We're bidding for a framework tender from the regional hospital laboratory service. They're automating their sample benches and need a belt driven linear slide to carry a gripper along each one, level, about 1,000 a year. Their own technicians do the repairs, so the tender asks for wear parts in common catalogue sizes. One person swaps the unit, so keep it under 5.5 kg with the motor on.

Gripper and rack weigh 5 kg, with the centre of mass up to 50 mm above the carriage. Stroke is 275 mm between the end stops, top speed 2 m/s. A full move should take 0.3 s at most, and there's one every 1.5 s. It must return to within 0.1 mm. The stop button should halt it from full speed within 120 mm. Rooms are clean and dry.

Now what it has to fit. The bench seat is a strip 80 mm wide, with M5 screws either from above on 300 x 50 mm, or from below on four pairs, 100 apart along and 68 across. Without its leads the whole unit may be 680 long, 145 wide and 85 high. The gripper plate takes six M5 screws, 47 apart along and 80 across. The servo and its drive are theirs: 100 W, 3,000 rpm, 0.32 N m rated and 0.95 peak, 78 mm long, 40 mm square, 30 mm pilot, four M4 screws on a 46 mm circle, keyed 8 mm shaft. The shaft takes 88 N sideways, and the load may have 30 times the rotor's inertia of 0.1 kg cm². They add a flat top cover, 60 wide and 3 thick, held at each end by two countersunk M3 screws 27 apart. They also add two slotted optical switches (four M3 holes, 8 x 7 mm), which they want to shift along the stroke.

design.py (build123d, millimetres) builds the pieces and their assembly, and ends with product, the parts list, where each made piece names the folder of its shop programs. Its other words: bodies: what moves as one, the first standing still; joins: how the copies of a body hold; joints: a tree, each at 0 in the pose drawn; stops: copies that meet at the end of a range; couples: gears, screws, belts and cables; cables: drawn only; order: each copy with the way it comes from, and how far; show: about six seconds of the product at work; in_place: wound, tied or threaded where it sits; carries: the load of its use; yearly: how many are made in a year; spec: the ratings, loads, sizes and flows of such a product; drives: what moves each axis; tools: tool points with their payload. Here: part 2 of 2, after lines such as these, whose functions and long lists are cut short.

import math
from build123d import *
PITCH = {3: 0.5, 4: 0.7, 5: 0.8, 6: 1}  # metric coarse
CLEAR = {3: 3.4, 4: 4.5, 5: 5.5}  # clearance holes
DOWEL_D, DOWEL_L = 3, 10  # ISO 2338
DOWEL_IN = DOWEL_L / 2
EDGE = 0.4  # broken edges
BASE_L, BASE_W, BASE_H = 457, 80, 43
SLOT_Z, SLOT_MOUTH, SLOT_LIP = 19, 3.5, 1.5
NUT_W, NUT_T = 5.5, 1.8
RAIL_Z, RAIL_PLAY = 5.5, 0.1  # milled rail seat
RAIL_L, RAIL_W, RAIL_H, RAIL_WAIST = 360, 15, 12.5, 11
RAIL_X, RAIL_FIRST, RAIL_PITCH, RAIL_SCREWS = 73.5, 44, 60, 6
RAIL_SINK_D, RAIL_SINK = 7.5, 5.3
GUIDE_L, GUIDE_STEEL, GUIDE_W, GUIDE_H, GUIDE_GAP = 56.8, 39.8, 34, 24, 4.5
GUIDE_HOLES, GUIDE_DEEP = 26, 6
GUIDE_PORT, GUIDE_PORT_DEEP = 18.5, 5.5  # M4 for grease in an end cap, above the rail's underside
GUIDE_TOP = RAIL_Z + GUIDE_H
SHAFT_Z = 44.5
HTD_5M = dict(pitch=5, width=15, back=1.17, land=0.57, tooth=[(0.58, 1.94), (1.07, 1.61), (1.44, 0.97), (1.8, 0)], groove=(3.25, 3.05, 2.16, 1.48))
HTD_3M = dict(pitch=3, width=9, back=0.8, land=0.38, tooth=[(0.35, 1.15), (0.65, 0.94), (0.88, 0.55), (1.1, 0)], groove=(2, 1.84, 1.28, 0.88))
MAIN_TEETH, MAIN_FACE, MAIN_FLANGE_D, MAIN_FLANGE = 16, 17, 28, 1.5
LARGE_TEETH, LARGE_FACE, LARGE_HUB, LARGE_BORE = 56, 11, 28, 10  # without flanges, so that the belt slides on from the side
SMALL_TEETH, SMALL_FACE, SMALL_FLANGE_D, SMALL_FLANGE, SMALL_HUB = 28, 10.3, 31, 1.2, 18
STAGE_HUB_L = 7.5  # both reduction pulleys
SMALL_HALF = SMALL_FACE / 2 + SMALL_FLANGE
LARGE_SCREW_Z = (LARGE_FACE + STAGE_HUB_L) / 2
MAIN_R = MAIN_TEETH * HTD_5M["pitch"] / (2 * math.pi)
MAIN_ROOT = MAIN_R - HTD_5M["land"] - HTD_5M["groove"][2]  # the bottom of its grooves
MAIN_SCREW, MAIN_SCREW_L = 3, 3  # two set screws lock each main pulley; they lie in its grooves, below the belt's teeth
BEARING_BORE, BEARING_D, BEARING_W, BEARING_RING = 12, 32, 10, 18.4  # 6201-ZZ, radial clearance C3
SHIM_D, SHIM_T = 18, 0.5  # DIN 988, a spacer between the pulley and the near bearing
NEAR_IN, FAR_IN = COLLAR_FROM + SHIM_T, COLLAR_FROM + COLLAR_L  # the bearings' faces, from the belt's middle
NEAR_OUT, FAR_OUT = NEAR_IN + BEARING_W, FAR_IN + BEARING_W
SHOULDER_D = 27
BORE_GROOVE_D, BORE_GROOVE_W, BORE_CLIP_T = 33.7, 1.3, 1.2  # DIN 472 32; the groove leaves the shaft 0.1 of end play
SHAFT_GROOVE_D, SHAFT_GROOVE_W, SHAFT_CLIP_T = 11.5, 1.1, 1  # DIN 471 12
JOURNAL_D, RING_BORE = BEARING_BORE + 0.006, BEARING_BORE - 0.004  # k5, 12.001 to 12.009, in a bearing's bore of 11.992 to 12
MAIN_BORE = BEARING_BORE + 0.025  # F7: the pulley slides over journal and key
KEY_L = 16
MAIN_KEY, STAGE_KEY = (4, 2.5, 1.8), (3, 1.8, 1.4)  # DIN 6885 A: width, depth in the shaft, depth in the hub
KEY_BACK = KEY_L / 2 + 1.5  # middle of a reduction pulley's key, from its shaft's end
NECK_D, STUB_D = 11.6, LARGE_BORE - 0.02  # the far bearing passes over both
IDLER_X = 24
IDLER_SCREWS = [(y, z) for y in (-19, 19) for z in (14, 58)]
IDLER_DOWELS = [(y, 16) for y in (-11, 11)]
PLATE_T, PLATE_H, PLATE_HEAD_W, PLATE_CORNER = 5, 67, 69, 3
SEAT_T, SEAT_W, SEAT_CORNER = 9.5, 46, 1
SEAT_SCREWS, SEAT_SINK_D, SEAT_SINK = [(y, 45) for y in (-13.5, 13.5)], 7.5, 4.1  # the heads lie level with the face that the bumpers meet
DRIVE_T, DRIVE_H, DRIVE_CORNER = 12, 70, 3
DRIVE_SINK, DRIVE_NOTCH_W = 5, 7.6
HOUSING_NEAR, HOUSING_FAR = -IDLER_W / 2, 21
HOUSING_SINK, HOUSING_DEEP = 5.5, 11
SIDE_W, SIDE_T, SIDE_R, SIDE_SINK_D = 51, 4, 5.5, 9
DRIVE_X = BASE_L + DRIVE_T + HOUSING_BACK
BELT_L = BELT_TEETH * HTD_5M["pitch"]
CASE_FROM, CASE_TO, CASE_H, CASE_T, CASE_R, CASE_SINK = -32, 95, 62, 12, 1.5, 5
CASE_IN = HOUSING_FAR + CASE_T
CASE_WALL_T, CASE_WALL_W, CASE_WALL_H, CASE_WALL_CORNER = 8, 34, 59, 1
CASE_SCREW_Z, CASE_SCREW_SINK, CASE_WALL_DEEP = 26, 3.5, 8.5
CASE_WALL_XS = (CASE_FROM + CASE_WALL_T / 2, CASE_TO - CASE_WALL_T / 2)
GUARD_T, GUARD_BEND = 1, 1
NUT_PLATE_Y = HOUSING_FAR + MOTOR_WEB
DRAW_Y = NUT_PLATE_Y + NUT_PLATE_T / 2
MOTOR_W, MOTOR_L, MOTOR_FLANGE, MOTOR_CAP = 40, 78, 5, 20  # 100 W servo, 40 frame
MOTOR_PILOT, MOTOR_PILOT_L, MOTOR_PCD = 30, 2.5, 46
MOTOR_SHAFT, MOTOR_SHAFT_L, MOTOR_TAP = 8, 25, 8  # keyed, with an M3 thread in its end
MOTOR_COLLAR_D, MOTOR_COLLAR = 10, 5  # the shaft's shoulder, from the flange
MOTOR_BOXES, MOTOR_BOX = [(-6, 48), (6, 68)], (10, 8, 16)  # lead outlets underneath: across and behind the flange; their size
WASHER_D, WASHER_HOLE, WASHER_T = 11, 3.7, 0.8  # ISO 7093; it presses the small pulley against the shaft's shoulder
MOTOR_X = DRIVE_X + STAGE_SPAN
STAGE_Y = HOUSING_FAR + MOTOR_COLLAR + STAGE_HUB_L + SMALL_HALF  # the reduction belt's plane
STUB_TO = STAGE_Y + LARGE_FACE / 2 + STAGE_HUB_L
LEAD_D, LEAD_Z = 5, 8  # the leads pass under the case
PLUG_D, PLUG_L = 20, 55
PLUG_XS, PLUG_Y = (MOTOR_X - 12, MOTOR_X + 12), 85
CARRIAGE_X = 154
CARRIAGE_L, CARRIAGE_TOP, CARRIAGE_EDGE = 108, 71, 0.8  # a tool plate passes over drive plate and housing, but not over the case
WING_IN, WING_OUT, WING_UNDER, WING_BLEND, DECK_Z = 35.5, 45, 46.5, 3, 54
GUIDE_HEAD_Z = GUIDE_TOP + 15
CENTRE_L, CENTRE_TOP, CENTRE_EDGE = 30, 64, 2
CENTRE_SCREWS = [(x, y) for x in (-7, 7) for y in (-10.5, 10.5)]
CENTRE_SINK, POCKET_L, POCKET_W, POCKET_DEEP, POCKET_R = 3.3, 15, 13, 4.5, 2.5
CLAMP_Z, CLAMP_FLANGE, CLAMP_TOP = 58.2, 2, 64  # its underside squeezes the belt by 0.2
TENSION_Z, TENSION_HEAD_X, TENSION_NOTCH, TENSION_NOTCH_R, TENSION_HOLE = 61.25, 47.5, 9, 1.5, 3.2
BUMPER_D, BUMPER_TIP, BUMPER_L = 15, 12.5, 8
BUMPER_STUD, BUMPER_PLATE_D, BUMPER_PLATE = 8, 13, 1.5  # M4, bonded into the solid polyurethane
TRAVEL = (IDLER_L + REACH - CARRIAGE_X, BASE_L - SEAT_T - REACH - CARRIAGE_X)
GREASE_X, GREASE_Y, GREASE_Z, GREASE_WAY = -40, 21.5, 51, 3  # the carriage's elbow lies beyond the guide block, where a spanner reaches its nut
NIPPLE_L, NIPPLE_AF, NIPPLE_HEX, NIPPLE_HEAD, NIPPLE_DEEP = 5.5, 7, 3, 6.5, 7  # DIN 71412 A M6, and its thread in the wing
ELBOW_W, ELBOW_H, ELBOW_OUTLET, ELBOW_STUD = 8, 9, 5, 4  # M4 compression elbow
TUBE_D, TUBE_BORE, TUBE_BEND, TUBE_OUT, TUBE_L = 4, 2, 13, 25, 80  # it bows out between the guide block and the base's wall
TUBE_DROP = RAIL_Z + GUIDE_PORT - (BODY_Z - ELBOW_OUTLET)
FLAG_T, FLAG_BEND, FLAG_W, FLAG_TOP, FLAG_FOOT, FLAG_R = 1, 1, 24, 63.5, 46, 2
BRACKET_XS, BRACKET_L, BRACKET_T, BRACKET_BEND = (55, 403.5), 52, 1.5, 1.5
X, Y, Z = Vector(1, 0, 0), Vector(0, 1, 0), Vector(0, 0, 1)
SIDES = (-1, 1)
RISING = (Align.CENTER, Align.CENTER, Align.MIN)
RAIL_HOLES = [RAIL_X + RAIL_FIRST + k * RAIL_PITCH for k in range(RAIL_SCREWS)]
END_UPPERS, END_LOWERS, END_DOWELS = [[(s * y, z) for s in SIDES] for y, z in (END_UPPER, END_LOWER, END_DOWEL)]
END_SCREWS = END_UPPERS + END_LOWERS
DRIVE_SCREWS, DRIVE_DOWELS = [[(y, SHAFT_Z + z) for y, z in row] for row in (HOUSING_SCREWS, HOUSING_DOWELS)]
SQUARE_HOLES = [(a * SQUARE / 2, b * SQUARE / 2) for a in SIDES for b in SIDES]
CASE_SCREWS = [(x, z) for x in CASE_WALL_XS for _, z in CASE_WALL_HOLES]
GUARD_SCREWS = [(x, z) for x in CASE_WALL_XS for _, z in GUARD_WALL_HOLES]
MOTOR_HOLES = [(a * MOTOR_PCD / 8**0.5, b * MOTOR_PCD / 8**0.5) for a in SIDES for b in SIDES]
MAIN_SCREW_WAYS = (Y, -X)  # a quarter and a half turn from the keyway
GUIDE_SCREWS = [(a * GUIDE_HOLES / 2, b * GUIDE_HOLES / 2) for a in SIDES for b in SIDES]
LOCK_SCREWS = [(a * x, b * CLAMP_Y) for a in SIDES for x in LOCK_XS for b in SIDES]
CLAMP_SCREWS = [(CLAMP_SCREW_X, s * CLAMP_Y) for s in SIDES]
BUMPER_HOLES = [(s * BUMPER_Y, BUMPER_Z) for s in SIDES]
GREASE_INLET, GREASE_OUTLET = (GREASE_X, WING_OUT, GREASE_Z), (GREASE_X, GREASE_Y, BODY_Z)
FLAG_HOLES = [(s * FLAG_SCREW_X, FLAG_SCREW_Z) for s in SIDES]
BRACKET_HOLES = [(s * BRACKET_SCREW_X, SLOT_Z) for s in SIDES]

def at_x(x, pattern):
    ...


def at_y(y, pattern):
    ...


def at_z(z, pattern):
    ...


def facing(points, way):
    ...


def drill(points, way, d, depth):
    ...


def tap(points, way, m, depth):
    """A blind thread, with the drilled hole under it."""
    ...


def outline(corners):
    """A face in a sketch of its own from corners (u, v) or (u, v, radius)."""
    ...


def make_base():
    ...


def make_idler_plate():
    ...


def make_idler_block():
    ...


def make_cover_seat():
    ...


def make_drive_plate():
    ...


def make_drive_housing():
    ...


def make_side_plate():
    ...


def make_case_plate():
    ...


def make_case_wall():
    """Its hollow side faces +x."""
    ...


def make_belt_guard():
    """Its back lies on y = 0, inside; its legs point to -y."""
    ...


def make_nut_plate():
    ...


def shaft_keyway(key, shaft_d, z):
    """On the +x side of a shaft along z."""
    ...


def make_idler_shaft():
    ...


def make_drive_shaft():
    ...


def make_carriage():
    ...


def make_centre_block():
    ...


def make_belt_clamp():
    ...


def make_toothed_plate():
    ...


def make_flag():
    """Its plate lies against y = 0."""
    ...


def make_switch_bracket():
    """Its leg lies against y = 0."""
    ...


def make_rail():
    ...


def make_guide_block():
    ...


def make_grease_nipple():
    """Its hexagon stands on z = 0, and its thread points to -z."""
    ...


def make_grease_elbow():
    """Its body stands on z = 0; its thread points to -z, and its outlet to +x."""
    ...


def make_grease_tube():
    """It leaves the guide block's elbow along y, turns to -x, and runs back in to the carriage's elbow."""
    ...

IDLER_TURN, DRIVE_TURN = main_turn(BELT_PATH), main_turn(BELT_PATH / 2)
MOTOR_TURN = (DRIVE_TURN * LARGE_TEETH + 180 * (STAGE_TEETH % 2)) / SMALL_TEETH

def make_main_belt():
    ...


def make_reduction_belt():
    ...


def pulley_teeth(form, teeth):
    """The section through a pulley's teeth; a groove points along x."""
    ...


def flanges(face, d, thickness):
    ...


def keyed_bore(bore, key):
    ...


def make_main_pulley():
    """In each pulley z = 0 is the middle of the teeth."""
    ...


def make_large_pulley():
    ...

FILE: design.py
def make_small_pulley():
    with BuildPart() as wheel:
        extrude(pulley_teeth(HTD_3M, SMALL_TEETH), amount=SMALL_FACE / 2, both=True)
        flanges(SMALL_FACE, SMALL_FLANGE_D, SMALL_FLANGE)
        with Locations((0, 0, -SMALL_HALF - STAGE_HUB_L)):
            Cylinder(SMALL_HUB / 2, STAGE_HUB_L, align=RISING)
        keyed_bore(MOTOR_SHAFT + 0.015, STAGE_KEY)
    return wheel.part


# ---------------------------------------------------------------- bought: bearings, rings and keys
def make_shim_ring():
    with BuildPart() as shim:
        Cylinder(SHIM_D / 2, SHIM_T, align=RISING)
        Hole(BEARING_BORE / 2 + 0.05)
    return shim.part


def make_bearing_inner():
    with BuildPart() as inner:
        Cylinder(BEARING_RING / 2, BEARING_W, align=RISING)
        Hole(RING_BORE / 2)
        chamfer(inner.edges().filter_by(GeomType.CIRCLE), EDGE)
    return inner.part


def make_bearing_outer():
    with BuildPart() as outer:
        Cylinder(BEARING_D / 2, BEARING_W, align=RISING)
        chamfer(outer.edges().filter_by(GeomType.CIRCLE), EDGE)
        Hole(BEARING_RING / 2 + 0.05)
        for z, way in ((0, Z), (BEARING_W, -Z)):  # the shields lie back from the faces
            drill([(0, 0, z)], way, SHOULDER_D, EDGE)
    return outer.part


def make_bore_circlip():
    """DIN 472 32 x 1.2, sprung into its groove; the gap points to -y."""
    outer, back, lug, gap, hole = BORE_GROOVE_D / 2, 3.2, 5.4, 6.6, 2.5
    reach, apart = outer - lug + hole, gap / 2 + hole
    turn = math.asin(apart / reach)
    with BuildPart() as clip:
        with BuildSketch() as flat:
            Circle(outer + back)
            with Locations((0, -0.2 * back)):
                Circle(outer - 0.8 * back, mode=Mode.SUBTRACT)
            with Locations(Rot(0, 0, math.degrees(turn)) * Pos(-gap / 4, -outer)):
                Rectangle(2 * hole + gap / 2, 2 * lug)
            mirror(about=Plane.YZ)
            Circle(outer, mode=Mode.INTERSECT)
            Rectangle(gap, 2 * outer, align=(Align.CENTER, Align.MAX), mode=Mode.SUBTRACT)
            fillet(flat.vertices(), 0.2 * back)
            with Locations(*[(s * apart, -reach * math.cos(turn)) for s in SIDES]):
                Circle(hole / 2, mode=Mode.SUBTRACT)
        extrude(amount=BORE_CLIP_T)
    return clip.part


def make_shaft_circlip():
    """DIN 471 12 x 1, sprung into its groove; the gap points to -y."""
    inner, back, lug, wide, gap, hole = SHAFT_GROOVE_D / 2, 1.8, 3.3, 3.4, 3.3, 1.7
    apart = (gap + wide) / 2
    with BuildPart() as clip:
        with BuildSketch() as flat:
            with Locations((0, 0.2 * back)):
                Circle(inner + 0.8 * back)
            with Locations(*[(s * apart, -0.6 * inner) for s in SIDES]):
                Rectangle(wide, inner + lug, align=(Align.CENTER, Align.MAX))
            Circle(inner + lug, mode=Mode.INTERSECT)
            Circle(inner, mode=Mode.SUBTRACT)
            Rectangle(gap, inner + 2 * lug, align=(Align.CENTER, Align.MAX), mode=Mode.SUBTRACT)
            fillet(flat.vertices(), 0.15 * back)
            with Locations(*[(s * apart, -math.sqrt((inner + lug - hole) ** 2 - apart**2)) for s in SIDES]):
                Circle(hole / 2, mode=Mode.SUBTRACT)
        extrude(amount=SHAFT_CLIP_T)
    return clip.part


def parallel_key(width):
    with BuildPart() as key:
        with BuildSketch():
            SlotOverall(KEY_L, width)
        extrude(amount=width)
        ends = key.faces().sort_by(Axis.Z)
        chamfer(ends[0].edges() + ends[-1].edges(), 0.2)
    return key.part


# ---------------------------------------------------------------- bought: motor, plugs and bumpers
def make_servo_case():
    """Its flange lies on z = 0, and its shaft points along z."""
    with BuildPart() as case:
        with BuildSketch():
            RectangleRounded(MOTOR_W, MOTOR_W, 1.5)
        extrude(amount=-MOTOR_FLANGE)
        with BuildSketch(Plane.XY.offset(-MOTOR_FLANGE)):
            Rectangle(MOTOR_W, MOTOR_W)
            with Locations(*[(x * 1.1, y * 1.1) for x, y in MOTOR_HOLES]):  # room for the screw heads and the key
                Circle(6.5, mode=Mode.SUBTRACT)
        extrude(amount=MOTOR_FLANGE + MOTOR_CAP - MOTOR_L)
        with BuildSketch(Plane.XY.offset(MOTOR_CAP - MOTOR_L)) as cap:  # encoder
            Rectangle(MOTOR_W - 1, MOTOR_W - 1)
            chamfer(cap.vertices(), 12)
        extrude(amount=-MOTOR_CAP)
        with Locations(*[(x, MOTOR_W / 2 + MOTOR_BOX[1] / 2 - 1, -back) for x, back in MOTOR_BOXES]):
            Box(*MOTOR_BOX)
        Cylinder(MOTOR_PILOT / 2 - 0.01, MOTOR_PILOT_L, align=RISING)
        drill([(0, 0, MOTOR_PILOT_L)], -Z, MOTOR_COLLAR_D + 0.06, MOTOR_L - MOTOR_CAP)
        drill(at_z(0, MOTOR_HOLES), -Z, CLEAR[4], MOTOR_FLANGE)
    return case.part


def make_servo_rotor():
    with BuildPart() as rotor:
        with BuildSketch(Plane.XY.offset(MOTOR_COLLAR)):
            Circle(MOTOR_COLLAR_D / 2)
        extrude(amount=MOTOR_CAP + MOTOR_PILOT_L + 0.1 - MOTOR_L - MOTOR_COLLAR)
        Cylinder(MOTOR_SHAFT / 2, MOTOR_SHAFT_L, align=RISING)
        chamfer(rotor.faces().sort_by(Axis.Z)[-1].edges(), EDGE)
        shaft_keyway(STAGE_KEY, MOTOR_SHAFT, MOTOR_SHAFT_L - KEY_BACK)
        tap([(0, 0, MOTOR_SHAFT_L)], -Z, 3, MOTOR_TAP)
    return rotor.part


def cable_plug(pins, pin_d):
    """A keyed M12 plug; the lead enters at z = 0."""
    grip, thread = PLUG_L - 14, PLUG_L - 8.5
    with BuildPart() as plug:
        with BuildSketch():
            RegularPolygon(PLUG_D / 2 - 1.3, 12)
        extrude(amount=10)
        for z, d, length in ((10, PLUG_D - 1, grip - 10), (grip, PLUG_D, thread - grip), (thread, 12, PLUG_L - thread)):
            with Locations((0, 0, z)):
                Cylinder(d / 2, length, align=RISING)
        drill([(0, 0, PLUG_L)], -Z, 8.7, PLUG_L - thread)
        drill([(0, 0, 0)], Z, LEAD_D, 6)
        with Locations((0, 0, thread)):
            with PolarLocations(2.75, pins, 180 / pins):
                Cylinder(pin_d / 2, 7, align=RISING)
            with Locations((0, 4.3)):  # the key
                Box(0.7, 0.8, 8, align=RISING)
    return plug.part


def make_bumper():
    """Its seat lies on z = 0, and it points to -z."""
    with BuildPart() as bumper:
        with Locations((0, 0, -BUMPER_L)):
            Cone(BUMPER_TIP / 2, BUMPER_D / 2, BUMPER_L, align=RISING)
        fillet(bumper.edges().group_by(Axis.Z)[0], 1)
        drill([(0, 0, 0)], -Z, BUMPER_PLATE_D, BUMPER_PLATE)
    return bumper.part


def make_bumper_stud():
    with BuildPart() as stud:
        Cylinder(4 / 2, BUMPER_STUD, align=RISING)
        chamfer(stud.edges().group_by(Axis.Z)[-1], EDGE)
        with Locations((0, 0, -BUMPER_PLATE)):
            Cylinder(BUMPER_PLATE_D / 2, BUMPER_PLATE, align=RISING)
    return stud.part


# ---------------------------------------------------------------- bought: screws, nuts and dowels
def screw(d, length, head, socket_z, key):
    """Head is its half section above the thread; key is the socket's width across flats, or 0 for a cross recess."""
    tip = 0.12 * d
    with BuildPart() as part:
        with BuildSketch(Plane.XZ):
            add(outline([(0, -length), (d / 2 - tip, -length), (d / 2, tip - length), *head, (0, head[-1][1])]))
        revolve(axis=Axis.Z)
        with BuildSketch(Plane.XY.offset(socket_z)):
            if key:
                RegularPolygon(key / 2, 6, major_radius=False)
            else:
                with PolarLocations(0, 2, 0, 180):
                    Rectangle(d, d / 4)
        extrude(amount=2 * d, mode=Mode.SUBTRACT)
    return part.part


def cap_screw(d, length):  # ISO 4762
    r, key = {3: (2.75, 2.5), 4: (3.5, 3), 5: (4.25, 4)}[d]
    return screw(d, length, [(d / 2, 0), (r, 0), (r, 0.9 * d), (r - 0.1 * d, d)], 0.45 * d, key)


def button_screw(d, length):  # ISO 7380
    r, high, key = {3: (2.85, 1.65, 2), 4: (3.8, 2.2, 2.5)}[d]
    return screw(d, length, [(d / 2, 0), (r, 0), (r, 0.15 * high), (0.75 * r, 0.8 * high, d / 2), (0.42 * r, high)], 0.35 * high, key)


def pan_screw(length):  # ISO 7045 M3
    return screw(3, length, [(1.5, 0), (2.8, 0), (2.8, 2, 1.5), (1.2, 2.4)], 0.8, 0)


def countersunk_screw(length):  # ISO 10642 M4
    return screw(4, length, [(2, -2.48), (4.48, 0)], -1.76, 2.5)


def set_screw(d, length):  # ISO 4026
    return screw(d, length, [(d / 2, 0)], -0.4 * length, d / 2)


def make_pulley_washer():
    with BuildPart() as washer:
        Cylinder(WASHER_D / 2, WASHER_T, align=RISING)
        Hole(WASHER_HOLE / 2)
    return washer.part


def make_slot_nut():  # DIN 562 M3
    with BuildPart() as nut:
        with BuildSketch():
            Rectangle(NUT_W, NUT_W)
            Circle(3 / 2, mode=Mode.SUBTRACT)
        extrude(amount=NUT_T)
    return nut.part


def make_dowel():
    with BuildPart() as dowel:
        Cylinder(DOWEL_D / 2, DOWEL_L, align=RISING)
        chamfer(dowel.edges().filter_by(GeomType.CIRCLE), 0.3)
    return dowel.part


# ---------------------------------------------------------------- assembly
TO_FAR, TO_NEAR = Rot(-90, 0, 0), Rot(90, 0, 0)  # turn a piece's z to +y and to -y
ON_CARRIAGE, ON_END, ON_DRIVE, ON_MOTOR = Pos(CARRIAGE_X, 0, 0), Pos(BASE_L, 0, 0), Pos(DRIVE_X, 0, SHAFT_Z), Pos(MOTOR_X, 0, SHAFT_Z)
CLAMP_PLACES = [ON_CARRIAGE * Rot(0, 0, turn) for turn in (180, 0)]
IDLER_AXIS = Pos(IDLER_X, 0, SHAFT_Z) * TO_FAR * Rot(0, 0, IDLER_TURN)
DRIVE_AXIS = ON_DRIVE * TO_FAR * Rot(0, 0, DRIVE_TURN)
SHAFT_AXES = [IDLER_AXIS, DRIVE_AXIS]
MAIN_SCREW_PLACES = [axis * place for axis in SHAFT_AXES for way in MAIN_SCREW_WAYS for place in facing([way * (JOURNAL_D / 2 + MAIN_SCREW_L)], way)]
BEARING_PLACES = [axis * Pos(0, 0, z) for axis in SHAFT_AXES for z in (-NEAR_OUT, FAR_IN)]
MOTOR_AXIS = ON_MOTOR * TO_FAR * Rot(0, 0, MOTOR_TURN)
LARGE_PLACE, SMALL_PLACE = DRIVE_AXIS * Pos(0, 0, STAGE_Y), MOTOR_AXIS * Pos(0, 0, STAGE_Y)
STAGE_SHAFTS = [(DRIVE_AXIS, LARGE_BORE, STUB_TO), (MOTOR_AXIS, MOTOR_SHAFT, HOUSING_FAR + MOTOR_SHAFT_L)]
TUBE_PLACE = Pos(GUIDE_L / 2 + ELBOW_OUTLET, 0, RAIL_Z + GUIDE_PORT) * Rot(-math.degrees(math.atan2(TUBE_DROP, GREASE_Y)), 0, 0)
ELBOW_PLACES = [TUBE_PLACE * Plane.YZ.offset(-ELBOW_OUTLET).location, Pos(GREASE_OUTLET) * Rot(180, 0, 0)]
BUMPER_PLACES = [ON_CARRIAGE * place for s in SIDES for place in facing(at_x(s * CARRIAGE_L / 2, BUMPER_HOLES), -s * X)]
DOWEL_SPOTS = at_x(0, END_DOWELS) + at_x(BASE_L, END_DOWELS) + at_x(BASE_L + DRIVE_T, DRIVE_DOWELS) + at_x(0, IDLER_DOWELS)
BRACKET_PLACES = [Pos(x, -BASE_W / 2, 0) for x in BRACKET_XS]


def key_place(key, shaft_d, z):
    return Pos(shaft_d / 2 - key[1], 0, z) * Rot(0, 90, 0)


def set_screw_places(length):
    """The first bears on the key, the second on the shaft."""
    width, depth, _ = STAGE_KEY
    return facing([(LARGE_BORE / 2 - depth + width + length, 0, LARGE_SCREW_Z)], X) + facing([(0, STUB_D / 2 + length, LARGE_SCREW_Z)], Y)


def copies(piece, places, on=Location()):
    return [on * place * piece for place in places]


if __name__ == "__main__":
    m4_12, m4_16, button_m4, dowel = cap_screw(4, 12), cap_screw(4, 16), button_screw(4, 12), make_dowel()
    assembly = Compound(children=[
        make_base(),  # Base-1
        Pos(RAIL_X, 0, RAIL_Z) * make_rail(),  # Rail-1
        *copies(m4_12, facing([(x, 0, RAIL_Z + RAIL_H - RAIL_SINK) for x in RAIL_HOLES], Z)),  # Rail screw
        *copies(dowel, facing(DOWEL_SPOTS, X), Pos(-DOWEL_IN, 0, 0)),  # Dowel
        *copies(make_switch_bracket(), BRACKET_PLACES),  # Switch bracket
        *copies(cap_screw(3, 6), [on * p for on in BRACKET_PLACES for p in facing(at_y(-BRACKET_T, BRACKET_HOLES), -Y)]),  # Bracket screw
        *copies(make_slot_nut(), [on * Pos(p) * TO_FAR for on in BRACKET_PLACES for p in at_y(SLOT_LIP, BRACKET_HOLES)]),  # Slot nut
        make_idler_plate(),  # Idler plate-1
        *copies(button_m4, facing(at_x(-PLATE_T, END_SCREWS + IDLER_SCREWS), -X)),  # Idler screw
        make_idler_block(),  # Idler block-1
        IDLER_AXIS * make_idler_shaft(),  # Idler shaft-1
        DRIVE_AXIS * make_drive_shaft(),  # Drive shaft-1
        *copies(make_main_pulley(), SHAFT_AXES),  # Main pulley
        *copies(set_screw(MAIN_SCREW, MAIN_SCREW_L), MAIN_SCREW_PLACES),  # Main set screw
        *copies(parallel_key(MAIN_KEY[0]), [axis * key_place(MAIN_KEY, BEARING_BORE, 0) for axis in SHAFT_AXES]),  # Key
        *copies(make_shim_ring(), [axis * Pos(0, 0, -NEAR_IN) for axis in SHAFT_AXES]),  # Shim ring
        *copies(make_bearing_inner(), BEARING_PLACES),  # Bearing inner ring
        *copies(make_bearing_outer(), BEARING_PLACES),  # Bearing outer ring
        *copies(make_bore_circlip(), [Pos(x, -NEAR_OUT, SHAFT_Z) * TO_NEAR * Rot(0, 0, 200) for x in (IDLER_X, DRIVE_X)]),  # Bore circlip
        DRIVE_AXIS * Pos(0, 0, -NEAR_OUT - SHAFT_CLIP_T) * make_shaft_circlip(),  # Shaft circlip-1
        Pos(IDLER_X, 0, SHAFT_Z) * TO_NEAR * make_main_belt(),  # Main belt-1
        ON_END * make_cover_seat(),  # Cover seat-1
        *copies(m4_12, facing(at_x(SEAT_SINK - SEAT_T, SEAT_SCREWS), -X), ON_END),  # Seat screw
        ON_END * make_drive_plate(),  # Drive plate-1
        *copies(m4_16, facing(at_x(DRIVE_T - DRIVE_SINK, END_SCREWS), X), ON_END),  # Drive plate screw
        ON_DRIVE * make_drive_housing(),  # Drive housing-1
        *copies(cap_screw(5, 16), facing(at_x(HOUSING_SINK, DRIVE_SCREWS), -X), ON_END),  # Housing screw
        ON_DRIVE * Pos(0, HOUSING_NEAR, 0) * TO_NEAR * make_side_plate(),  # Side plate-1
        *copies(countersunk_screw(12), facing(at_y(HOUSING_NEAR - SIDE_T, SQUARE_HOLES), -Y), ON_DRIVE),  # Side plate screw
        ON_DRIVE * make_case_plate(),  # Case plate-1
        *copies(m4_16, facing(at_y(CASE_IN - CASE_SINK, SQUARE_HOLES), Y), ON_DRIVE),  # Case plate screw
        *copies(make_case_wall(), [Pos(x, CASE_IN, 0) * Rot(0, turn, 0) for x, turn in zip(CASE_WALL_XS, (0, 180))], ON_DRIVE),  # Case wall
        *copies(cap_screw(3, 16), facing(at_y(HOUSING_FAR + CASE_SCREW_SINK, CASE_SCREWS), -Y), ON_DRIVE),  # Case wall screw
        ON_DRIVE * Pos(0, CASE_IN + CASE_WALL_W, 0) * make_belt_guard(),  # Belt guard-1
        *copies(button_screw(3, 8), facing(at_y(CASE_IN + CASE_WALL_W + GUARD_T, GUARD_SCREWS), Y), ON_DRIVE),  # Guard screw
        LARGE_PLACE * make_large_pulley(),  # Large pulley-1
        *copies(set_screw(5, 8), set_screw_places(8), LARGE_PLACE),  # Large set screw
        *copies(parallel_key(STAGE_KEY[0]), [axis * key_place(STAGE_KEY, d, end - KEY_BACK) for axis, d, end in STAGE_SHAFTS]),  # Pulley key
        SMALL_PLACE * make_small_pulley(),  # Small pulley-1
        SMALL_PLACE * Pos(0, 0, SMALL_HALF) * make_pulley_washer(),  # Pulley washer-1
        SMALL_PLACE * Pos(0, 0, SMALL_HALF + WASHER_T) * cap_screw(3, 8),  # Pulley screw-1
        ON_DRIVE * Pos(0, STAGE_Y, 0) * TO_NEAR * make_reduction_belt(),  # Reduction belt-1
        ON_MOTOR * Pos(0, NUT_PLATE_Y, 0) * TO_FAR * make_nut_plate(),  # Nut plate-1
        ON_DRIVE * facing([(CASE_TO, DRAW_Y, 0)], X)[0] * cap_screw(3, 20),  # Draw screw-1
        ON_MOTOR * Pos(0, HOUSING_FAR, 0) * TO_FAR * make_servo_case(),  # Servo motor-1
        MOTOR_AXIS * Pos(0, 0, HOUSING_FAR) * make_servo_rotor(),  # Servo shaft-1
        *copies(m4_16, facing(at_y(HOUSING_FAR - MOTOR_FLANGE, MOTOR_HOLES), -Y), ON_MOTOR),  # Motor screw
        Pos(PLUG_XS[0], PLUG_Y, PLUG_D / 2) * TO_FAR * cable_plug(4, 1.5),  # Power plug-1
        Pos(PLUG_XS[1], PLUG_Y, PLUG_D / 2) * TO_FAR * cable_plug(8, 0.8),  # Encoder plug-1
        ON_CARRIAGE * Pos(0, 0, RAIL_Z) * make_guide_block(),  # Guide block-1
        ON_CARRIAGE * make_carriage(),  # Carriage-1
        *copies(cap_screw(4, 20), facing(at_z(GUIDE_HEAD_Z, GUIDE_SCREWS), Z), ON_CARRIAGE),  # Guide screw
        ON_CARRIAGE * make_centre_block(),  # Centre block-1
        *copies(cap_screw(3, 16), facing(at_z(CENTRE_TOP - CENTRE_SINK, CENTRE_SCREWS), Z), ON_CARRIAGE),  # Centre block screw
        *copies(make_toothed_plate(), CLAMP_PLACES),  # Toothed plate
        *copies(make_belt_clamp(), CLAMP_PLACES),  # Belt clamp
        *copies(pan_screw(8), [on * p for on in CLAMP_PLACES for p in facing(at_z(CLAMP_Z + CLAMP_FLANGE, CLAMP_SCREWS), Z)]),  # Clamp screw
        *copies(pan_screw(16), facing(at_z(CLAMP_Z + CLAMP_FLANGE, LOCK_SCREWS), Z), ON_CARRIAGE),  # Lock screw
        *copies(cap_screw(3, 40), [on * facing([(TENSION_HEAD_X, 0, TENSION_Z)], X)[0] for on in CLAMP_PLACES]),  # Tension screw
        *copies(make_bumper(), BUMPER_PLACES),  # Bumper
        *copies(make_bumper_stud(), BUMPER_PLACES),  # Bumper stud
        ON_CARRIAGE * Pos(GREASE_INLET) * TO_FAR * make_grease_nipple(),  # Grease nipple-1
        *copies(make_grease_elbow(), ELBOW_PLACES, ON_CARRIAGE),  # Grease elbow
        ON_CARRIAGE * TUBE_PLACE * make_grease_tube(),  # Grease tube-1
        ON_CARRIAGE * Pos(0, -WING_OUT, 0) * make_flag(),  # Flag-1
        *copies(pan_screw(8), facing(at_y(-WING_OUT - FLAG_T, FLAG_HOLES), -Y), ON_CARRIAGE),  # Flag screw
    ])


# ---------------------------------------------------------------- product
def made(folder, material="aluminium 6061-T6", finish="anodised aluminium"):
    return {"folder": folder, "material": material, "finish": finish}


def bought(name, material, finish, grams, **more):
    return {"bought": name, "material": material, "finish": finish, "grams": grams, **more}


def standard(name, finish="blackened steel"):
    return {"bought": name, "finish": finish}


def thread(m, start, end, male=False):
    return {"male": male, "d": m, "pitch": PITCH[m], "from": list(start), "to": list(end)}


def named(piece, *numbers):
    return [f"{piece}-{n}" for n in numbers]


def put(names, way, travel=30):
    return {"put": [names] if isinstance(names, str) else names, "from": list(way), "travel": travel}


def bearing(n):
    return [f"Bearing inner ring-{n}", f"Bearing outer ring-{n}"]


def radial(turn):
    """The way that a shaft's x points."""
    return (math.cos(math.radians(turn)), 0, -math.sin(math.radians(turn)))


def shaft_steps(shaft, n, turn):
    """The far bearing is pressed on from the far end, up to the collar; key, pulley, spacer and near bearing come from the other side. Then the pulley is locked."""
    return [{"put": [shaft]}, put(bearing(2 * n), Y, 50), put(f"Key-{n}", radial(turn), 10),
            put(f"Main pulley-{n}", -Y, 40), put(f"Shim ring-{n}", -Y, 20), put(bearing(2 * n - 1), -Y, 20),
            put(f"Main set screw-{2 * n - 1}", radial(turn + 90), 12), put(f"Main set screw-{2 * n}", radial(turn + 180), 12)]


def lead(k):
    """From the motor's outlet down, under the case, and to its plug."""
    x, back = MOTOR_BOXES[k]
    outlet = (MOTOR_X + x, HOUSING_FAR - back + MOTOR_BOX[2] / 2, SHAFT_Z - (MOTOR_W + MOTOR_BOX[1] - 1) / 2)
    way = [outlet, (MOTOR_X + x, HOUSING_FAR, LEAD_Z), (PLUG_XS[k], CASE_IN + CASE_WALL_W, LEAD_Z), (PLUG_XS[k], PLUG_Y, PLUG_D / 2)]
    return {"d": LEAD_D, "finish": "black rubber", "through": [["frame", list(point), list(Y)] for point in way]}


GUIDE = f"profile rail and carriage 15, low, {RAIL_L} long, 7.8 kN"
# With 5 kg the load's inertia is 24 times this rotor's; the motor bears 30 times.
SERVO = "AC servo motor 100 W, 200 V, 1.1 A, 3000 rpm, 0.32 N m, 40 frame, high-inertia rotor 0.1 kg cm2, keyed shaft 8 for 88 N radial, 17 bit absolute encoder"
BUMPER = "solid polyurethane buffer with stud 15 x 8, M4 x 8, 80 Shore A, 400 N"
LEAD = MAIN_TEETH * HTD_5M["pitch"] * SMALL_TEETH / LARGE_TEETH  # mm a motor turn
MOTOR_RPM, MOTOR_TORQUES, EFFICIENCY = 3000, (320, 950), 0.95  # rated and peak, N mm
THRUST, PEAK_THRUST = [round(2 * math.pi * torque * EFFICIENCY / LEAD) for torque in MOTOR_TORQUES]
FOUR = (1, 2, 3, 4)

product = {
    "name": "Timing belt linear module, 80 wide, 275 mm stroke",
    "yearly": 1000,
    "pieces": {
        "Base": made("base", "aluminium 6063-T6"),
        "Idler plate": made("idler_plate"),
        "Idler block": made("idler_block"),
        "Cover seat": made("cover_seat"),
        "Drive plate": made("drive_plate"),
        "Drive housing": made("drive_housing"),
        "Side plate": made("side_plate"),
        "Case plate": made("case_plate"),
        "Case wall": made("case_wall"),
        "Nut plate": made("nut_plate", finish="aluminium"),
        "Belt guard": made("belt_guard", "steel DC01", "#232726 paint"),
        "Idler shaft": made("idler_shaft", "steel C45", "blackened steel"),
        "Drive shaft": made("drive_shaft", "steel C45", "blackened steel"),
        "Carriage": made("carriage", "aluminium 6063-T6"),
        "Centre block": made("centre_block"),
        "Belt clamp": made("belt_clamp"),
        "Toothed plate": made("toothed_plate"),
        "Flag": made("flag", "stainless steel 304", "stainless steel"),
        "Switch bracket": made("switch_bracket", "stainless steel 304", "stainless steel"),
        "Rail": bought(GUIDE, "bearing steel", "dark steel", 450),
        "Guide block": bought(GUIDE, "bearing steel", "ground steel", 150, threads=[
            *[thread(4, (x, y, GUIDE_H), (x, y, GUIDE_H - GUIDE_DEEP)) for x, y in GUIDE_SCREWS],
            thread(4, (GUIDE_L / 2, 0, GUIDE_PORT), (GUIDE_L / 2 - GUIDE_PORT_DEEP, 0, GUIDE_PORT))]),
        "Grease nipple": bought("grease nipple M6, DIN 71412 A, straight", "zinc steel", "zinc steel", 3.1, threads=[thread(6, (0, 0, -NIPPLE_L), (0, 0, 0), True)]),
        "Grease elbow": bought("lubrication elbow M4, compression nut for tube 4", "brass", "brass", 6.5, threads=[thread(4, (0, 0, -ELBOW_STUD), (0, 0, 0), True)]),
        "Grease tube": bought(f"nylon lubrication tube 4 x 2, {TUBE_L} long", "pa12", "white plastic", 0.8, flexible=True, tube=TUBE_D),
        "Main belt": bought(f"timing belt round-tooth 5 mm, 15 wide, open, {BELT_L:g} long", "rubber", "black rubber", 60, flexible=True),
        "Reduction belt": bought("timing belt round-tooth 3 mm, 9 wide, endless, 255 long, 85 teeth", "rubber", "black rubber", 5, flexible=True),
        "Main pulley": bought("timing pulley 16-5M-15, no hub, bore 12 F7, keyway 4, two M3 threads", "aluminium 6061", "aluminium", 15, threads=[
            thread(MAIN_SCREW, way * MAIN_BORE / 2, way * MAIN_ROOT) for way in MAIN_SCREW_WAYS]),
        "Large pulley": bought("timing pulley 56-3M-09, no flanges, hub 28, bore 10, keyway 3, two M5 threads", "aluminium 6061", "aluminium", 69, threads=[
            thread(5, (LARGE_BORE / 2 + STAGE_KEY[2], 0, LARGE_SCREW_Z), (LARGE_HUB / 2, 0, LARGE_SCREW_Z)),
            thread(5, (0, LARGE_BORE / 2, LARGE_SCREW_Z), (0, LARGE_HUB / 2, LARGE_SCREW_Z))]),
        "Small pulley": bought("timing pulley 28-3M-09, hub 18, bore 8, keyway 3", "aluminium 6061", "aluminium", 20),
        "Bearing inner ring": standard("BEARING 6201", "dark steel"),

        "Bearing outer ring": standard("BEARING 6201", "dark steel"),
        "Bore circlip": bought("bore circlip DIN 472 32 x 1.2, groove 33.7 x 1.3", "spring steel", "blackened spring steel", 2.3, flexible=True),
        "Shaft circlip": bought("shaft circlip DIN 471 12 x 1, groove 11.5 x 1.1", "spring steel", "blackened spring steel", 0.5, flexible=True),
        "Shim ring": bought("shim ring 12 x 18 x 0.5, steel, DIN 988", "steel strip, cold rolled", "steel", 0.56),
        "Key": bought("parallel key DIN6885 A 4 x 4 x 16, steel C45", "steel C45", "bright steel", 1.9),
        "Pulley key": bought("parallel key DIN6885 A 3 x 3 x 16, steel C45", "steel C45", "bright steel", 1.08),
        "Pulley washer": bought("large or penny washer ISO7093 M3.5, 11 x 0.8, zinc steel", "mild steel", "zinc steel", 0.53),
        "Servo motor": bought(SERVO, "aluminium", "black paint", 410),
        "Servo shaft": bought(SERVO, "steel C45", "bright steel", 44, threads=[thread(3, (0, 0, MOTOR_SHAFT_L), (0, 0, MOTOR_SHAFT_L - MOTOR_TAP))]),
        "Power plug": bought("circular cable plug M12 S, 3 pins and earth, straight, 630 V, 12 A", "pa66", "black plastic", 23),
        "Encoder plug": bought("circular cable plug M12 A, 8 pins, straight, 30 V, 2 A", "pa66", "black plastic", 23),
        "Bumper": bought(BUMPER, "polyurethane rubber", "black rubber", 1.2),
        "Bumper stud": bought(BUMPER, "zinc steel", "zinc steel", 2.3, threads=[thread(4, (0, 0, 0), (0, 0, BUMPER_STUD), True)]),
        "Dowel": standard("ISO2338 3x10", "steel"),
        "Slot nut": bought("square nut DIN 562 M3", "stainless steel 304", "stainless steel", 0.35, threads=[thread(3, (0, 0, 0), (0, 0, NUT_T))]),
        "Rail screw": standard("ISO4762 M4x12"),
        "Bracket screw": standard("ISO4762 M3x6", "stainless steel"),
        "Idler screw": standard("ISO7380 M4x12"),
        "Seat screw": standard("ISO4762 M4x12"),
        "Drive plate screw": standard("ISO4762 M4x16", "stainless steel"),
        "Housing screw": standard("ISO4762 M5x16"),
        "Side plate screw": standard("ISO10642 M4x12", "stainless steel"),
        "Case plate screw": standard("ISO4762 M4x16", "stainless steel"),
        "Case wall screw": standard("ISO4762 M3x16"),
        "Guard screw": standard("ISO7380 M3x8"),
        "Main set screw": standard(f"ISO4026 M{MAIN_SCREW}x{MAIN_SCREW_L}"),
        "Large set screw": standard("ISO4026 M5x8"),
        "Pulley screw": standard("ISO4762 M3x8"),
        "Draw screw": standard("ISO4762 M3x20"),
        "Motor screw": standard("ISO4762 M4x16"),
        "Guide screw": standard("ISO4762 M4x20"),
        "Centre block screw": standard("ISO4762 M3x16", "stainless steel"),
        "Clamp screw": standard("ISO7045 M3x8", "stainless steel"),
        "Lock screw": standard("ISO7045 M3x16", "stainless steel"),
        "Tension screw": standard("ISO4762 M3x40", "stainless steel"),
        "Flag screw": standard("ISO7045 M3x8", "stainless steel"),
    },
    "bodies": {
        "frame": ["Base-1"],
        "carriage": ["Guide block-1", "Carriage-1", "Centre block-1", "Flag-1", "Grease nipple-1", "Grease tube-1", *named("Lock screw", *range(1, 9)),
                     *[n for p in ("Guide screw", "Centre block screw", "Clamp screw", "Bumper", "Bumper stud") for n in named(p, *FOUR)],
                     *[n for p in ("Toothed plate", "Belt clamp", "Tension screw", "Flag screw", "Grease elbow") for n in named(p, 1, 2)]],
        "idler": ["Idler shaft-1", "Main pulley-1", "Key-1", "Shim ring-1", *named("Bearing inner ring", 1, 2), *named("Main set screw", 1, 2)],
        "drive shaft": ["Drive shaft-1", "Main pulley-2", "Key-2", "Shim ring-2", *named("Bearing inner ring", 3, 4), *named("Main set screw", 3, 4),
                        "Shaft circlip-1", "Large pulley-1", "Pulley key-1", *named("Large set screw", 1, 2)],
        "rotor": ["Servo shaft-1", "Small pulley-1", "Pulley key-2", "Pulley washer-1", "Pulley screw-1"],
    },
    # Set screws, the pulley screw, bumper studs, grease elbows and all screws in slots go in with thread glue.
    "joins": [
        *[[f"Dowel-{n}", "Base-1", "press"] for n in FOUR],
        *[[f"Dowel-{n}", "Drive housing-1", "press"] for n in (5, 6)],
        *[[f"Dowel-{n}", "Idler block-1", "press"] for n in (7, 8)],
        *[[f"Bearing inner ring-{n}", shaft, "press"] for n, shaft in zip(FOUR, ["Idler shaft-1"] * 2 + ["Drive shaft-1"] * 2)],
        ["Bore circlip-1", "Idler block-1", "snap"],
        ["Bore circlip-2", "Drive housing-1", "snap"],
        ["Shaft circlip-1", "Drive shaft-1", "snap"],
        *[["Grease tube-1", elbow, "crimp"] for elbow in named("Grease elbow", 1, 2)],  # each nut closes an olive on it
    ],
    "joints": [
        {"name": "slide", "type": "slide", "on": "frame", "moves": "carriage", "at": [CARRIAGE_X, 0, GUIDE_TOP], "axis": [1, 0, 0], "range": list(TRAVEL)},
        {"name": "drive shaft", "type": "hinge", "on": "frame", "moves": "drive shaft", "at": [DRIVE_X, 0, SHAFT_Z], "axis": [0, 1, 0]},
        {"name": "idler", "type": "hinge", "on": "frame", "moves": "idler", "at": [IDLER_X, 0, SHAFT_Z], "axis": [0, 1, 0]},
        {"name": "rotor", "type": "hinge", "on": "frame", "moves": "rotor", "at": [MOTOR_X, HOUSING_FAR, SHAFT_Z], "axis": [0, 1, 0]},
    ],
    # The drive stops the carriage short of the bumpers; jogging and setting up run at 250 mm/s.
    # A pair bears 800 N steadily. Squeezed 2.4 mm, with 1.7 kN, it takes 2 J: an overrun at 800 mm/s with 5 kg.
    "stops": [
        {"joint": "slide", "at": TRAVEL[0], "between": ["Bumper-1", "Idler block-1"]},
        {"joint": "slide", "at": TRAVEL[1], "between": ["Bumper-3", "Cover seat-1"]},
    ],
    # Main belt: 150 N a run for 142 N of peak pull; 4.4 mm of take-up are left.
    # Reduction belt: 40 N a run (365 Hz) for 71 N of peak pull, so neither run goes slack; it is rated for 81 N, and puts 78 N on the motor's shaft.
    "couples": [
        {"follows": "drive shaft", "drive": "slide", "ratio": math.degrees(1 / MAIN_R), "between": ["Main pulley-2", "Toothed plate-2"], "belt": "Main belt-1"},
        {"follows": "idler", "drive": "slide", "ratio": math.degrees(1 / MAIN_R), "between": ["Main pulley-1", "Toothed plate-1"], "belt": "Main belt-1"},
        {"follows": "rotor", "drive": "drive shaft", "ratio": LARGE_TEETH / SMALL_TEETH, "between": ["Small pulley-1", "Large pulley-1"], "belt": "Reduction belt-1"},
    ],
    "drives": [{"joint": "slide", "by": ["Servo motor-1", "Servo shaft-1"], "rated": THRUST, "peak": PEAK_THRUST, "speed": LEAD * MOTOR_RPM / 60, "brake": False}],
    "tools": [{"on": "Carriage-1", "at": [CARRIAGE_X, 0, CARRIAGE_TOP], "payload_kg": 5}],
    # Power: 200 V three-phase from the servo drive in the machine's cabinet, 1.1 A rated, 3.3 A peak; U, V, W and earth on the first lead, to the power plug.
    # The drive has the fuse and the overload trip. The lead earths the motor's case; its flange, on a seat left bare, earths the module.
    # Encoder: 5 V, 0.15 A from the same drive; supply, data pair and backup cell on the second lead, to the encoder plug.
    # No board, and no holding brake on this level axis. Limits are set on the absolute position, 3 mm inside the bumpers; ramps are 15 m/s2 at most (110 N with 5 kg).
    # Stop button: stop category 1 (SS1). The machine's safety relay opens the drive's forced-stop input at once, and its safe torque-off input 0.2 s later.
    # The motor brakes with the peak thrust, into the drive's resistor: 5 kg stop from 2000 mm/s in 88 mm and 0.09 s, inside the 133 mm ramp that ends each move.
    # If the mains fail, the drive makes the same stop on its bus capacitors. Without torque, its dynamic brake shorts U, V and W through the first lead.
    "cables": [lead(0), lead(1)],
    "order": [
        {"put": ["Base-1"]},
        put("Rail-1", Z, 50),
        put(named("Rail screw", *range(1, 7)), Z, 50),
        put(named("Dowel", 1, 2), -X, 15),
        put(named("Dowel", 3, 4), X, 15),
        put(named("Slot nut", 3, 4), X, 80),
        put(named("Slot nut", 1, 2), -X, 80),
        # The first elbow's nut is closed on the tube before the elbow is screwed into the guide block.
        {"group": "grease tube", "steps": [{"put": ["Grease elbow-1"]}, {"put": ["Grease tube-1"], "in_place": "threaded"}]},
        {"group": "guide block", "steps": [{"put": ["Guide block-1"]}, put("@grease tube", X, 75)]},
        {"group": "carriage", "steps": [
            {"put": ["Carriage-1"]},
            *[put([f"Bumper-{n}", f"Bumper stud-{n}"], way, 15) for n, way in zip(FOUR, (-X, -X, X, X))],
            put("Flag-1", -Y, 15),
            put(named("Flag screw", 1, 2), -Y, 15),
            put("Grease nipple-1", Y, 15),
            put("Grease elbow-2", -Z, 15),
            put("@guide block", -Z, 30),  # the tube's free end is bowed aside and pushed into the second elbow
            put(named("Guide screw", *FOUR), Z, 50),
        ]},
        put("@carriage", -X, 230),
        put("Centre block-1", Z),
        put(named("Centre block screw", *FOUR), Z),
        {"group": "idler shaft", "steps": shaft_steps("Idler shaft-1", 1, IDLER_TURN)},
        {"group": "idler end", "steps": [
            {"put": ["Idler block-1"]},
            put("@idler shaft", -Y, 55),
            put("Bore circlip-1", -Y, 15),
            put(named("Dowel", 7, 8), -X, 15),
            put("Idler plate-1", -X, 15),
            put(named("Idler screw", 5, 6, 7, 8), -X, 20),
        ]},
        put("@idler end", -X, 60),
        put(named("Idler screw", *FOUR), -X, 20),
        {"group": "drive shaft", "steps": [*shaft_steps("Drive shaft-1", 2, DRIVE_TURN), put("Shaft circlip-1", -Y, 10)]},
        {"group": "drive end", "steps": [
            {"put": ["Drive housing-1"]},
            put(named("Dowel", 5, 6), -X, 15),
            put("Drive plate-1", -X, 20),
            put(named("Housing screw", *FOUR), -X),
            put("Cover seat-1", -X, 15),
            put(named("Seat screw", 1, 2), -X, 20),
        ]},
        put("@drive end", X),
        put(named("Drive plate screw", *FOUR), X),
        put("@drive shaft", -Y, 90),
        put("Bore circlip-2", -Y, 15),
        put("Side plate-1", -Y, 15),
        put(named("Side plate screw", *FOUR), -Y, 20),
        put(named("Toothed plate", 1, 2), Z),
        {"put": ["Main belt-1"], "in_place": "threaded"},
        put(named("Belt clamp", 1, 2), Z),
        put(named("Clamp screw", *FOUR), Z),
        put("Tension screw-1", -X, 45),
        put("Tension screw-2", X, 45),
        put(named("Lock screw", *range(1, 9)), Z),
        {"group": "case", "steps": [
            {"put": ["Case plate-1"]},
            put(named("Case wall", 1, 2), Y, 15),
            put(named("Case wall screw", *FOUR), -Y, 25),
        ]},
        put("@case", Y, 45),
        put(named("Case plate screw", *FOUR), Y, 50),
        put("Pulley key-1", radial(DRIVE_TURN), 10),
        put("Large pulley-1", Y, 40),
        put("Large set screw-1", radial(DRIVE_TURN), 12),
        put("Large set screw-2", radial(DRIVE_TURN + 90), 12),
        put("Nut plate-1", Y, 45),
        put("Draw screw-1", X, 25),
        {"group": "motor", "steps": [{"put": ["Servo motor-1", "Servo shaft-1"]}, put("Pulley key-2", radial(MOTOR_TURN), 10)]},
        put("@motor", -Y, 35),
        put(named("Motor screw", *FOUR), -Y, 90),
        # With the motor drawn in, the belt is hooked over the small pulley; both slide on together, the belt along the large pulley's teeth.
        {"group": "small pulley", "steps": [{"put": ["Small pulley-1"]}, {"put": ["Reduction belt-1"], "path": [[30, 0, 0], [0, 20, 0]]}]},
        put("@small pulley", Y, 45),
        put("Pulley washer-1", Y, 25),
        put("Pulley screw-1", Y, 30),
        put("Belt guard-1", Y, 40),
        put(named("Guard screw", *FOUR), Y, 15),
        put(["Power plug-1", "Encoder plug-1"], Y, 60),  # they come on the motor's leads
        put(named("Switch bracket", 1, 2), -Y, 15),
        put(named("Bracket screw", *FOUR), -Y, 25),
    ],
    "show": [
        {"move": {"slide": 225}, "seconds": 1.6},
        {"move": {"slide": -38}, "seconds": 1.8},
        {"move": {"slide": 120}, "seconds": 1.3},
        {"move": {"slide": 0}, "seconds": 1.3},
    ],
    "carries": [{"on": ["Carriage-1"], "newtons": 50}],
    "spec": {
        "grams": 4800,
        "volts": 200,
        "watts": 100,
        "loads": [{"joint": "slide", "newtons": PEAK_THRUST}],
    },
}
